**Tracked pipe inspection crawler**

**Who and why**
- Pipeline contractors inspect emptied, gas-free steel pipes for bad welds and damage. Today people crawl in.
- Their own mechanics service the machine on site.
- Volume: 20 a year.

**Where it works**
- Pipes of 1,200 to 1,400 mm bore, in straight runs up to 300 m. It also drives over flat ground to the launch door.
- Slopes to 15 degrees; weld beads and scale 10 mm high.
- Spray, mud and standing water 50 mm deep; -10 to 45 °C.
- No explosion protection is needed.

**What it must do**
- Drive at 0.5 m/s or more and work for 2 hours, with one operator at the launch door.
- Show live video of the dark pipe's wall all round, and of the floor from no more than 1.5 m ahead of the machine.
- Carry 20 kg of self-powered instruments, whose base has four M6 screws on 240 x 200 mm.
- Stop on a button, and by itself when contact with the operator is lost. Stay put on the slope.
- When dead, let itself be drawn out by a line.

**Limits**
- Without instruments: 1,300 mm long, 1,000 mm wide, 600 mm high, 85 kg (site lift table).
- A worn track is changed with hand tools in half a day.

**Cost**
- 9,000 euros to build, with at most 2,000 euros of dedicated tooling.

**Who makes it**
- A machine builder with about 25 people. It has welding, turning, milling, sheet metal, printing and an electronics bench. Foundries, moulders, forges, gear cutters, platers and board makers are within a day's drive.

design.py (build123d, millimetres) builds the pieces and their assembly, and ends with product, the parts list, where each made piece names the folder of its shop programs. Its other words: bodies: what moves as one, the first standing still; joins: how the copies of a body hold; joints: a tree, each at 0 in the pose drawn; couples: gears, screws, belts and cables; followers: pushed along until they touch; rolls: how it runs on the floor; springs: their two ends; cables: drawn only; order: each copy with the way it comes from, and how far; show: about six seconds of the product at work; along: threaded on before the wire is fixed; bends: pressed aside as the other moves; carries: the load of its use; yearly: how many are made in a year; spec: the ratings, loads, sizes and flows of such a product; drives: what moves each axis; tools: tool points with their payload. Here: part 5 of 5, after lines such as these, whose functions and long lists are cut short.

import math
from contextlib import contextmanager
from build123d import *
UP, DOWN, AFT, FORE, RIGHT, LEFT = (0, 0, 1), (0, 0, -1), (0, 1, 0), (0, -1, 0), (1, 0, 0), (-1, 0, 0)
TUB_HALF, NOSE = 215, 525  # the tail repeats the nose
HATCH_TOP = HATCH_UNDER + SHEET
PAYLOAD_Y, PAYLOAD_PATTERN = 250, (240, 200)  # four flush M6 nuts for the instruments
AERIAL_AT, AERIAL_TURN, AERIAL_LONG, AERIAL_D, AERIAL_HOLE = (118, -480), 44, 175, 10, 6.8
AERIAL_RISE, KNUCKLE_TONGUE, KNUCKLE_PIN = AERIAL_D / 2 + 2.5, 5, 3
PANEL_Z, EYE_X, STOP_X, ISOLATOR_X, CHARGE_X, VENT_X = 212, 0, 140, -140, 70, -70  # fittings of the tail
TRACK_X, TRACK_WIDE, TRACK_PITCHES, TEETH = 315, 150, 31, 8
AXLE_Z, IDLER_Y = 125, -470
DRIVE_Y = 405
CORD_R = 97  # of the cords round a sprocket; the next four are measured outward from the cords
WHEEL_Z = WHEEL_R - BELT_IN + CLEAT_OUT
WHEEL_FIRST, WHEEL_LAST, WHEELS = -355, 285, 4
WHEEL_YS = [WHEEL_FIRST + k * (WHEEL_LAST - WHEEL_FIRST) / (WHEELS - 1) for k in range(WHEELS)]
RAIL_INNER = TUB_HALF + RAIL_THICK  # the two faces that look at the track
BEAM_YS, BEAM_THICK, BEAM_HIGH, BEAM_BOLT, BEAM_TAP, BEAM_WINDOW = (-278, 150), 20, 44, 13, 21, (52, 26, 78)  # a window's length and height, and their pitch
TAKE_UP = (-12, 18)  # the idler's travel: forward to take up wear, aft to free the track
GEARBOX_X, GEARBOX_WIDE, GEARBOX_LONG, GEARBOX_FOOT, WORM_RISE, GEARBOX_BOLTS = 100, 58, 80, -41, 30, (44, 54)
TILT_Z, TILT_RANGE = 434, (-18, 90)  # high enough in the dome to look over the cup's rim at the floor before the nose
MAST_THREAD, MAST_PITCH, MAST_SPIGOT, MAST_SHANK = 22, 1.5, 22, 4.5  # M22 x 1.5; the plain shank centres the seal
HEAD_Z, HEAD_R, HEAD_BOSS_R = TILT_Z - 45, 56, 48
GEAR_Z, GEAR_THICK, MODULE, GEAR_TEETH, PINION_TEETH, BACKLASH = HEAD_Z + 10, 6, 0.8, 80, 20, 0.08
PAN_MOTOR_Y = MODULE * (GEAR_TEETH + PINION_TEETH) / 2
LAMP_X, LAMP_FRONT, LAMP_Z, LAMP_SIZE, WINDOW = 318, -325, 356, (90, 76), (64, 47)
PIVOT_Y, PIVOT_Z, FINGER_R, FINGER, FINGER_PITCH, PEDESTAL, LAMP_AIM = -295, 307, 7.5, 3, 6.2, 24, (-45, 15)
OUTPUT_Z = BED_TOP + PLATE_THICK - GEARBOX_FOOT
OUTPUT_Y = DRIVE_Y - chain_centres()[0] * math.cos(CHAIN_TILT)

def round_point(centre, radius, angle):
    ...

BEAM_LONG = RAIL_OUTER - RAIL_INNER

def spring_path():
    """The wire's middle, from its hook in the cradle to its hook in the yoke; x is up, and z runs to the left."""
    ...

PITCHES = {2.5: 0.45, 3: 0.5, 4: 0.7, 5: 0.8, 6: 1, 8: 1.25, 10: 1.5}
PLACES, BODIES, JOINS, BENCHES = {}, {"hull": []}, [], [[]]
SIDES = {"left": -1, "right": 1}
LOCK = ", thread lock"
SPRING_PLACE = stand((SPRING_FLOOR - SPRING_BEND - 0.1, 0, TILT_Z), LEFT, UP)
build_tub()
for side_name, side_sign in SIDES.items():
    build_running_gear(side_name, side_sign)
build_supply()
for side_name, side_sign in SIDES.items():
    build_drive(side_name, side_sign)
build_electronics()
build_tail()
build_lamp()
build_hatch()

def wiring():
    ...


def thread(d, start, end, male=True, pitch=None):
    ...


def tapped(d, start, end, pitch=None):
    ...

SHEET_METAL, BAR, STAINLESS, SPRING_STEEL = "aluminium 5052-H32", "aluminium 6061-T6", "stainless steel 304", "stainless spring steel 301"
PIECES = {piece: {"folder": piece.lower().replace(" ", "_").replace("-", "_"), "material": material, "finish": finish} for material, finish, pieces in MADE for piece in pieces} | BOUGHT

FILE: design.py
for outside in ("Screw M6x20", "Button M6x20", "Nut M5",
                *[name + LOCK for name in ("Button M8x16", "Screw M6x16", "Countersunk M8x25", "Screw M4x12", "Screw M3x8", "Screw M3x30", "Countersunk M3x12")]):
    PIECES[outside] |= {"material": STAINLESS, "finish": "stainless steel"}
PIECES["Cross beam"]["threads"] = [tapped(10, -BEAM_THICK / 2, BEAM_THICK / 2)]
PIECES["Mast"]["threads"] = [thread(MAST_THREAD, -MAST_SPIGOT, -MAST_SHANK - 2, pitch=MAST_PITCH)]


# Motion

def hinge(name, at, axis=RIGHT, on="hull", **words):
    return {"name": name, "type": "hinge", "on": on, "moves": name, "at": list(at), "axis": list(axis), **words}


JOINTS = [hinge("pan", (0, 0, HEAD_Z), UP, range=[-185, 185]),
          hinge("pan motor", (0, PAN_MOTOR_Y, HEAD_Z), UP),
          hinge("tilt", (0, 0, TILT_Z), LEFT, "pan", range=list(TILT_RANGE)),
          hinge("aerial", (*AERIAL_AT, HATCH_TOP + AERIAL_RISE), (*round_point((0, 0), 1, math.radians(AERIAL_TURN - 90)), 0), range=[0, 90], holds_by=["Aerial-1", "Aerial jack-1"]),
          hinge("lamp", (LAMP_X, PIVOT_Y, PIVOT_Z), range=list(LAMP_AIM), holds_by=["Lamp lug-1", "Lamp foot-1"]),
          hinge("isolator key", (ISOLATOR_X, NOSE, PANEL_Z), AFT, range=[0, 90], holds_by=["Isolator key-1", "Isolator body-1"]),
          {"name": "stop head", "type": "slide", "on": "hull", "moves": "stop head", "at": [STOP_X, NOSE, PANEL_Z], "axis": list(FORE), "range": [0, 5],
           "holds_by": ["Stop head-1", "Stop body-1"]}]
COUPLES = [{"follows": "pan motor", "drive": "pan", "ratio": -GEAR_TEETH / PINION_TEETH, "between": ["Pan pinion-1", "Pan gear-1"]}]
FOLLOWERS = []
SPRING_TIPS = [[round(c, 2) for c in (SPRING_PLACE * spring_path()) @ end] for end in (0, 1)]
DRIVES = [{"joint": "pan", "by": ["Pan motor-1", "Pan motor shaft-1"], "rated": 0.12, "peak": 0.2, "speed": 60},
          {"joint": "tilt", "by": ["Tilt motor-1", "Tilt motor shaft-1"], "rated": 0.03, "peak": 0.034, "speed": 40}]
for n, (name, side) in enumerate(SIDES.items(), 1):
    x, drive, slide, track = side * TRACK_X, f"{name} drive", f"{name} take-up", f"Track-{n}"
    JOINTS += [hinge(drive, (x, DRIVE_Y, AXLE_Z)), hinge(f"{name} motor", (side * GEARBOX_X, OUTPUT_Y, OUTPUT_Z)), hinge(f"{name} idler", (x, IDLER_Y, AXLE_Z), on=slide),
               {"name": slide, "type": "slide", "on": "hull", "moves": slide, "at": [x, IDLER_Y, AXLE_Z], "axis": list(AFT), "range": list(TAKE_UP)}]
    COUPLES += [{"follows": f"{name} motor", "drive": drive, "between": [f"Motor sprocket-{n}", f"Chain wheel-{n}"], "belt": f"Chain-{n}"},
                {"follows": f"{name} idler", "drive": drive, "between": [f"Track sprocket-{2 * n - 1}", f"Track sprocket-{2 * n}"], "belt": f"Track core-{n}"}]
    for k, y in enumerate(WHEEL_YS, 1):
        JOINTS.append(hinge(f"{name} road wheel {k}", (x, y, WHEEL_Z)))
        COUPLES.append({"follows": f"{name} road wheel {k}", "drive": drive, "between": [f"Road wheel-{WHEELS * (n - 1) + k}", f"Track sprocket-{2 * n}"], "belt": track})
    JOINTS.append({"name": f"{name} jack", "type": "screw", "on": "hull", "moves": f"{name} jack", "at": [side * (RAIL_INNER + BEAM_LONG / 2), BEAM_YS[0], AXLE_Z], "axis": list(AFT),
                   "pitch": PITCHES[10], "range": [end * 360 / PITCHES[10] for end in TAKE_UP]})
    FOLLOWERS.append({"joint": slide, "between": [f"Take-up yoke-{n}", f"Jack screw-{n}"], "pushed": True})
    # 0.8 N m at 3000 rpm, through 25:1 and 25:12, at an efficiency of 0.62
    DRIVES.append({"joint": drive, "by": [f"Gearbox-{n}", f"Output shaft-{n}"], "rated": 26, "peak": 40, "speed": 345, "brake": True})


def driven(far):
    """Both tracks carry the robot so far along the pipe."""
    return {"roll": far, **{f"{name} drive": math.degrees(far / CORD_R) for name in SIDES}}


product = {
    "name": "Tracked pipe inspection robot",
    "yearly": 20,
    "pieces": PIECES,
    "bodies": BODIES,
    "joins": JOINS,
    "joints": JOINTS,
    "couples": COUPLES,
    "followers": FOLLOWERS,
    "bends": [["Track-1", "Track sprocket-1"], ["Track-2", "Track sprocket-3"]],
    "springs": [{"copy": "Tilt spring-1", "from": ["tilt", SPRING_TIPS[0]], "to": ["pan", SPRING_TIPS[1]]}],
    "drives": DRIVES,
    "tools": [{"on": "Hatch-1", "at": [0, PAYLOAD_Y, HATCH_TOP], "payload_kg": 20}],  # self-contained instruments, screwed to the hatch
    "rolls": {"along": list(FORE), "wheels": []},
    # Rails. 24 V 60 A: two LiFePO4 batteries in series, which give off no gas, 50 A fuse, isolator, contactor, driver, in 6 mm2 wire; each motor takes 13 A, 20 A at peak, in 4 mm2.
    # The driver measures each motor's current and holds it to 20 A, so the pack gives 43 A at most: under the 50 A fuse, which is under the 60 A BMS.
    # The processor reads both currents back. It lowers the limit to 13 A after 10 s over that, and drops the contactor if a track stands still at the limit for 3 s.
    # Braking: the chopper on the driver's supply terminals puts the 1 ohm resistor across them above 30 V (900 W for a stop, 100 W down a slope), whether or not BMS and contactor are shut.
    # 24 V 3 A: from the isolator, in 6 mm2 as far as its 7.5 A fuse, to the controller board, whose suppressor clamps at 48 V; all that it feeds bears 50 V or more.
    # Charging at 5 A, with the isolator off: socket, blocking diode, 7.5 A fuse, main fuse. The diode keeps the socket dead.
    # 5 V 3 A: converter to the computer, and through the slip ring's screened USB channel to the camera. 12 V 2 A: converter to the radio.
    # On the board, 5 V 0.6 A feeds its processor, both encoders, both home switches and the tilt sensor (0.15 A), and 12 V 0.6 A the pan and tilt motors (0.4 A).
    # Drive motors: driver, commanded and read on the "driver" lead. Encoders, pan home switch, tilt sensor: inputs, each on its own lead and socket.
    # The board's sockets differ in series or pin count wherever their rails differ; the stop button's is the only Micro-Fit.
    # Brakes, contactor, lamp: a transistor each; the lamp has its own 0.75 A fuse.
    # Stop button: one contact feeds a self-holding relay, and through it the contactor's coil, both brakes, and the pan and tilt motors. The relay stays off
    # when the button is released, until the operator sends a new start. The other contact tells the processor.
    # Watchdog: a timer on the board, separate from the processor, drops the same relay 0.2 s after the program's last pulse.
    # Pan motor: A4988 on the board, up the mast. Tilt motor: a transistor for each phase, with its home switch through the slip ring.
    "cables": wiring(),
    "order": BENCHES[0],
    "show": [{"move": {"aerial": 90}, "seconds": 0.5},
             {"light": True, "seconds": 0.3},
             {"move": {**driven(500), "tilt": TILT_RANGE[0]}, "seconds": 1.7, "steady": True},
             {"move": {"pan": 110, "tilt": 50}, "seconds": 1.1},
             {"move": {"pan": -110, "tilt": 80}, "seconds": 1.4},
             {"move": {"pan": 0, "tilt": 0, **driven(0)}, "seconds": 1.7}],
    "carries": [{"on": ["Hatch-1"], "newtons": 200}],
    "spec": {"grams": 70600, "volts": 24, "watts": 150, "run_hours": 2, "use": "vehicle, outdoor, wet", "celsius": [-10, 45]},
}
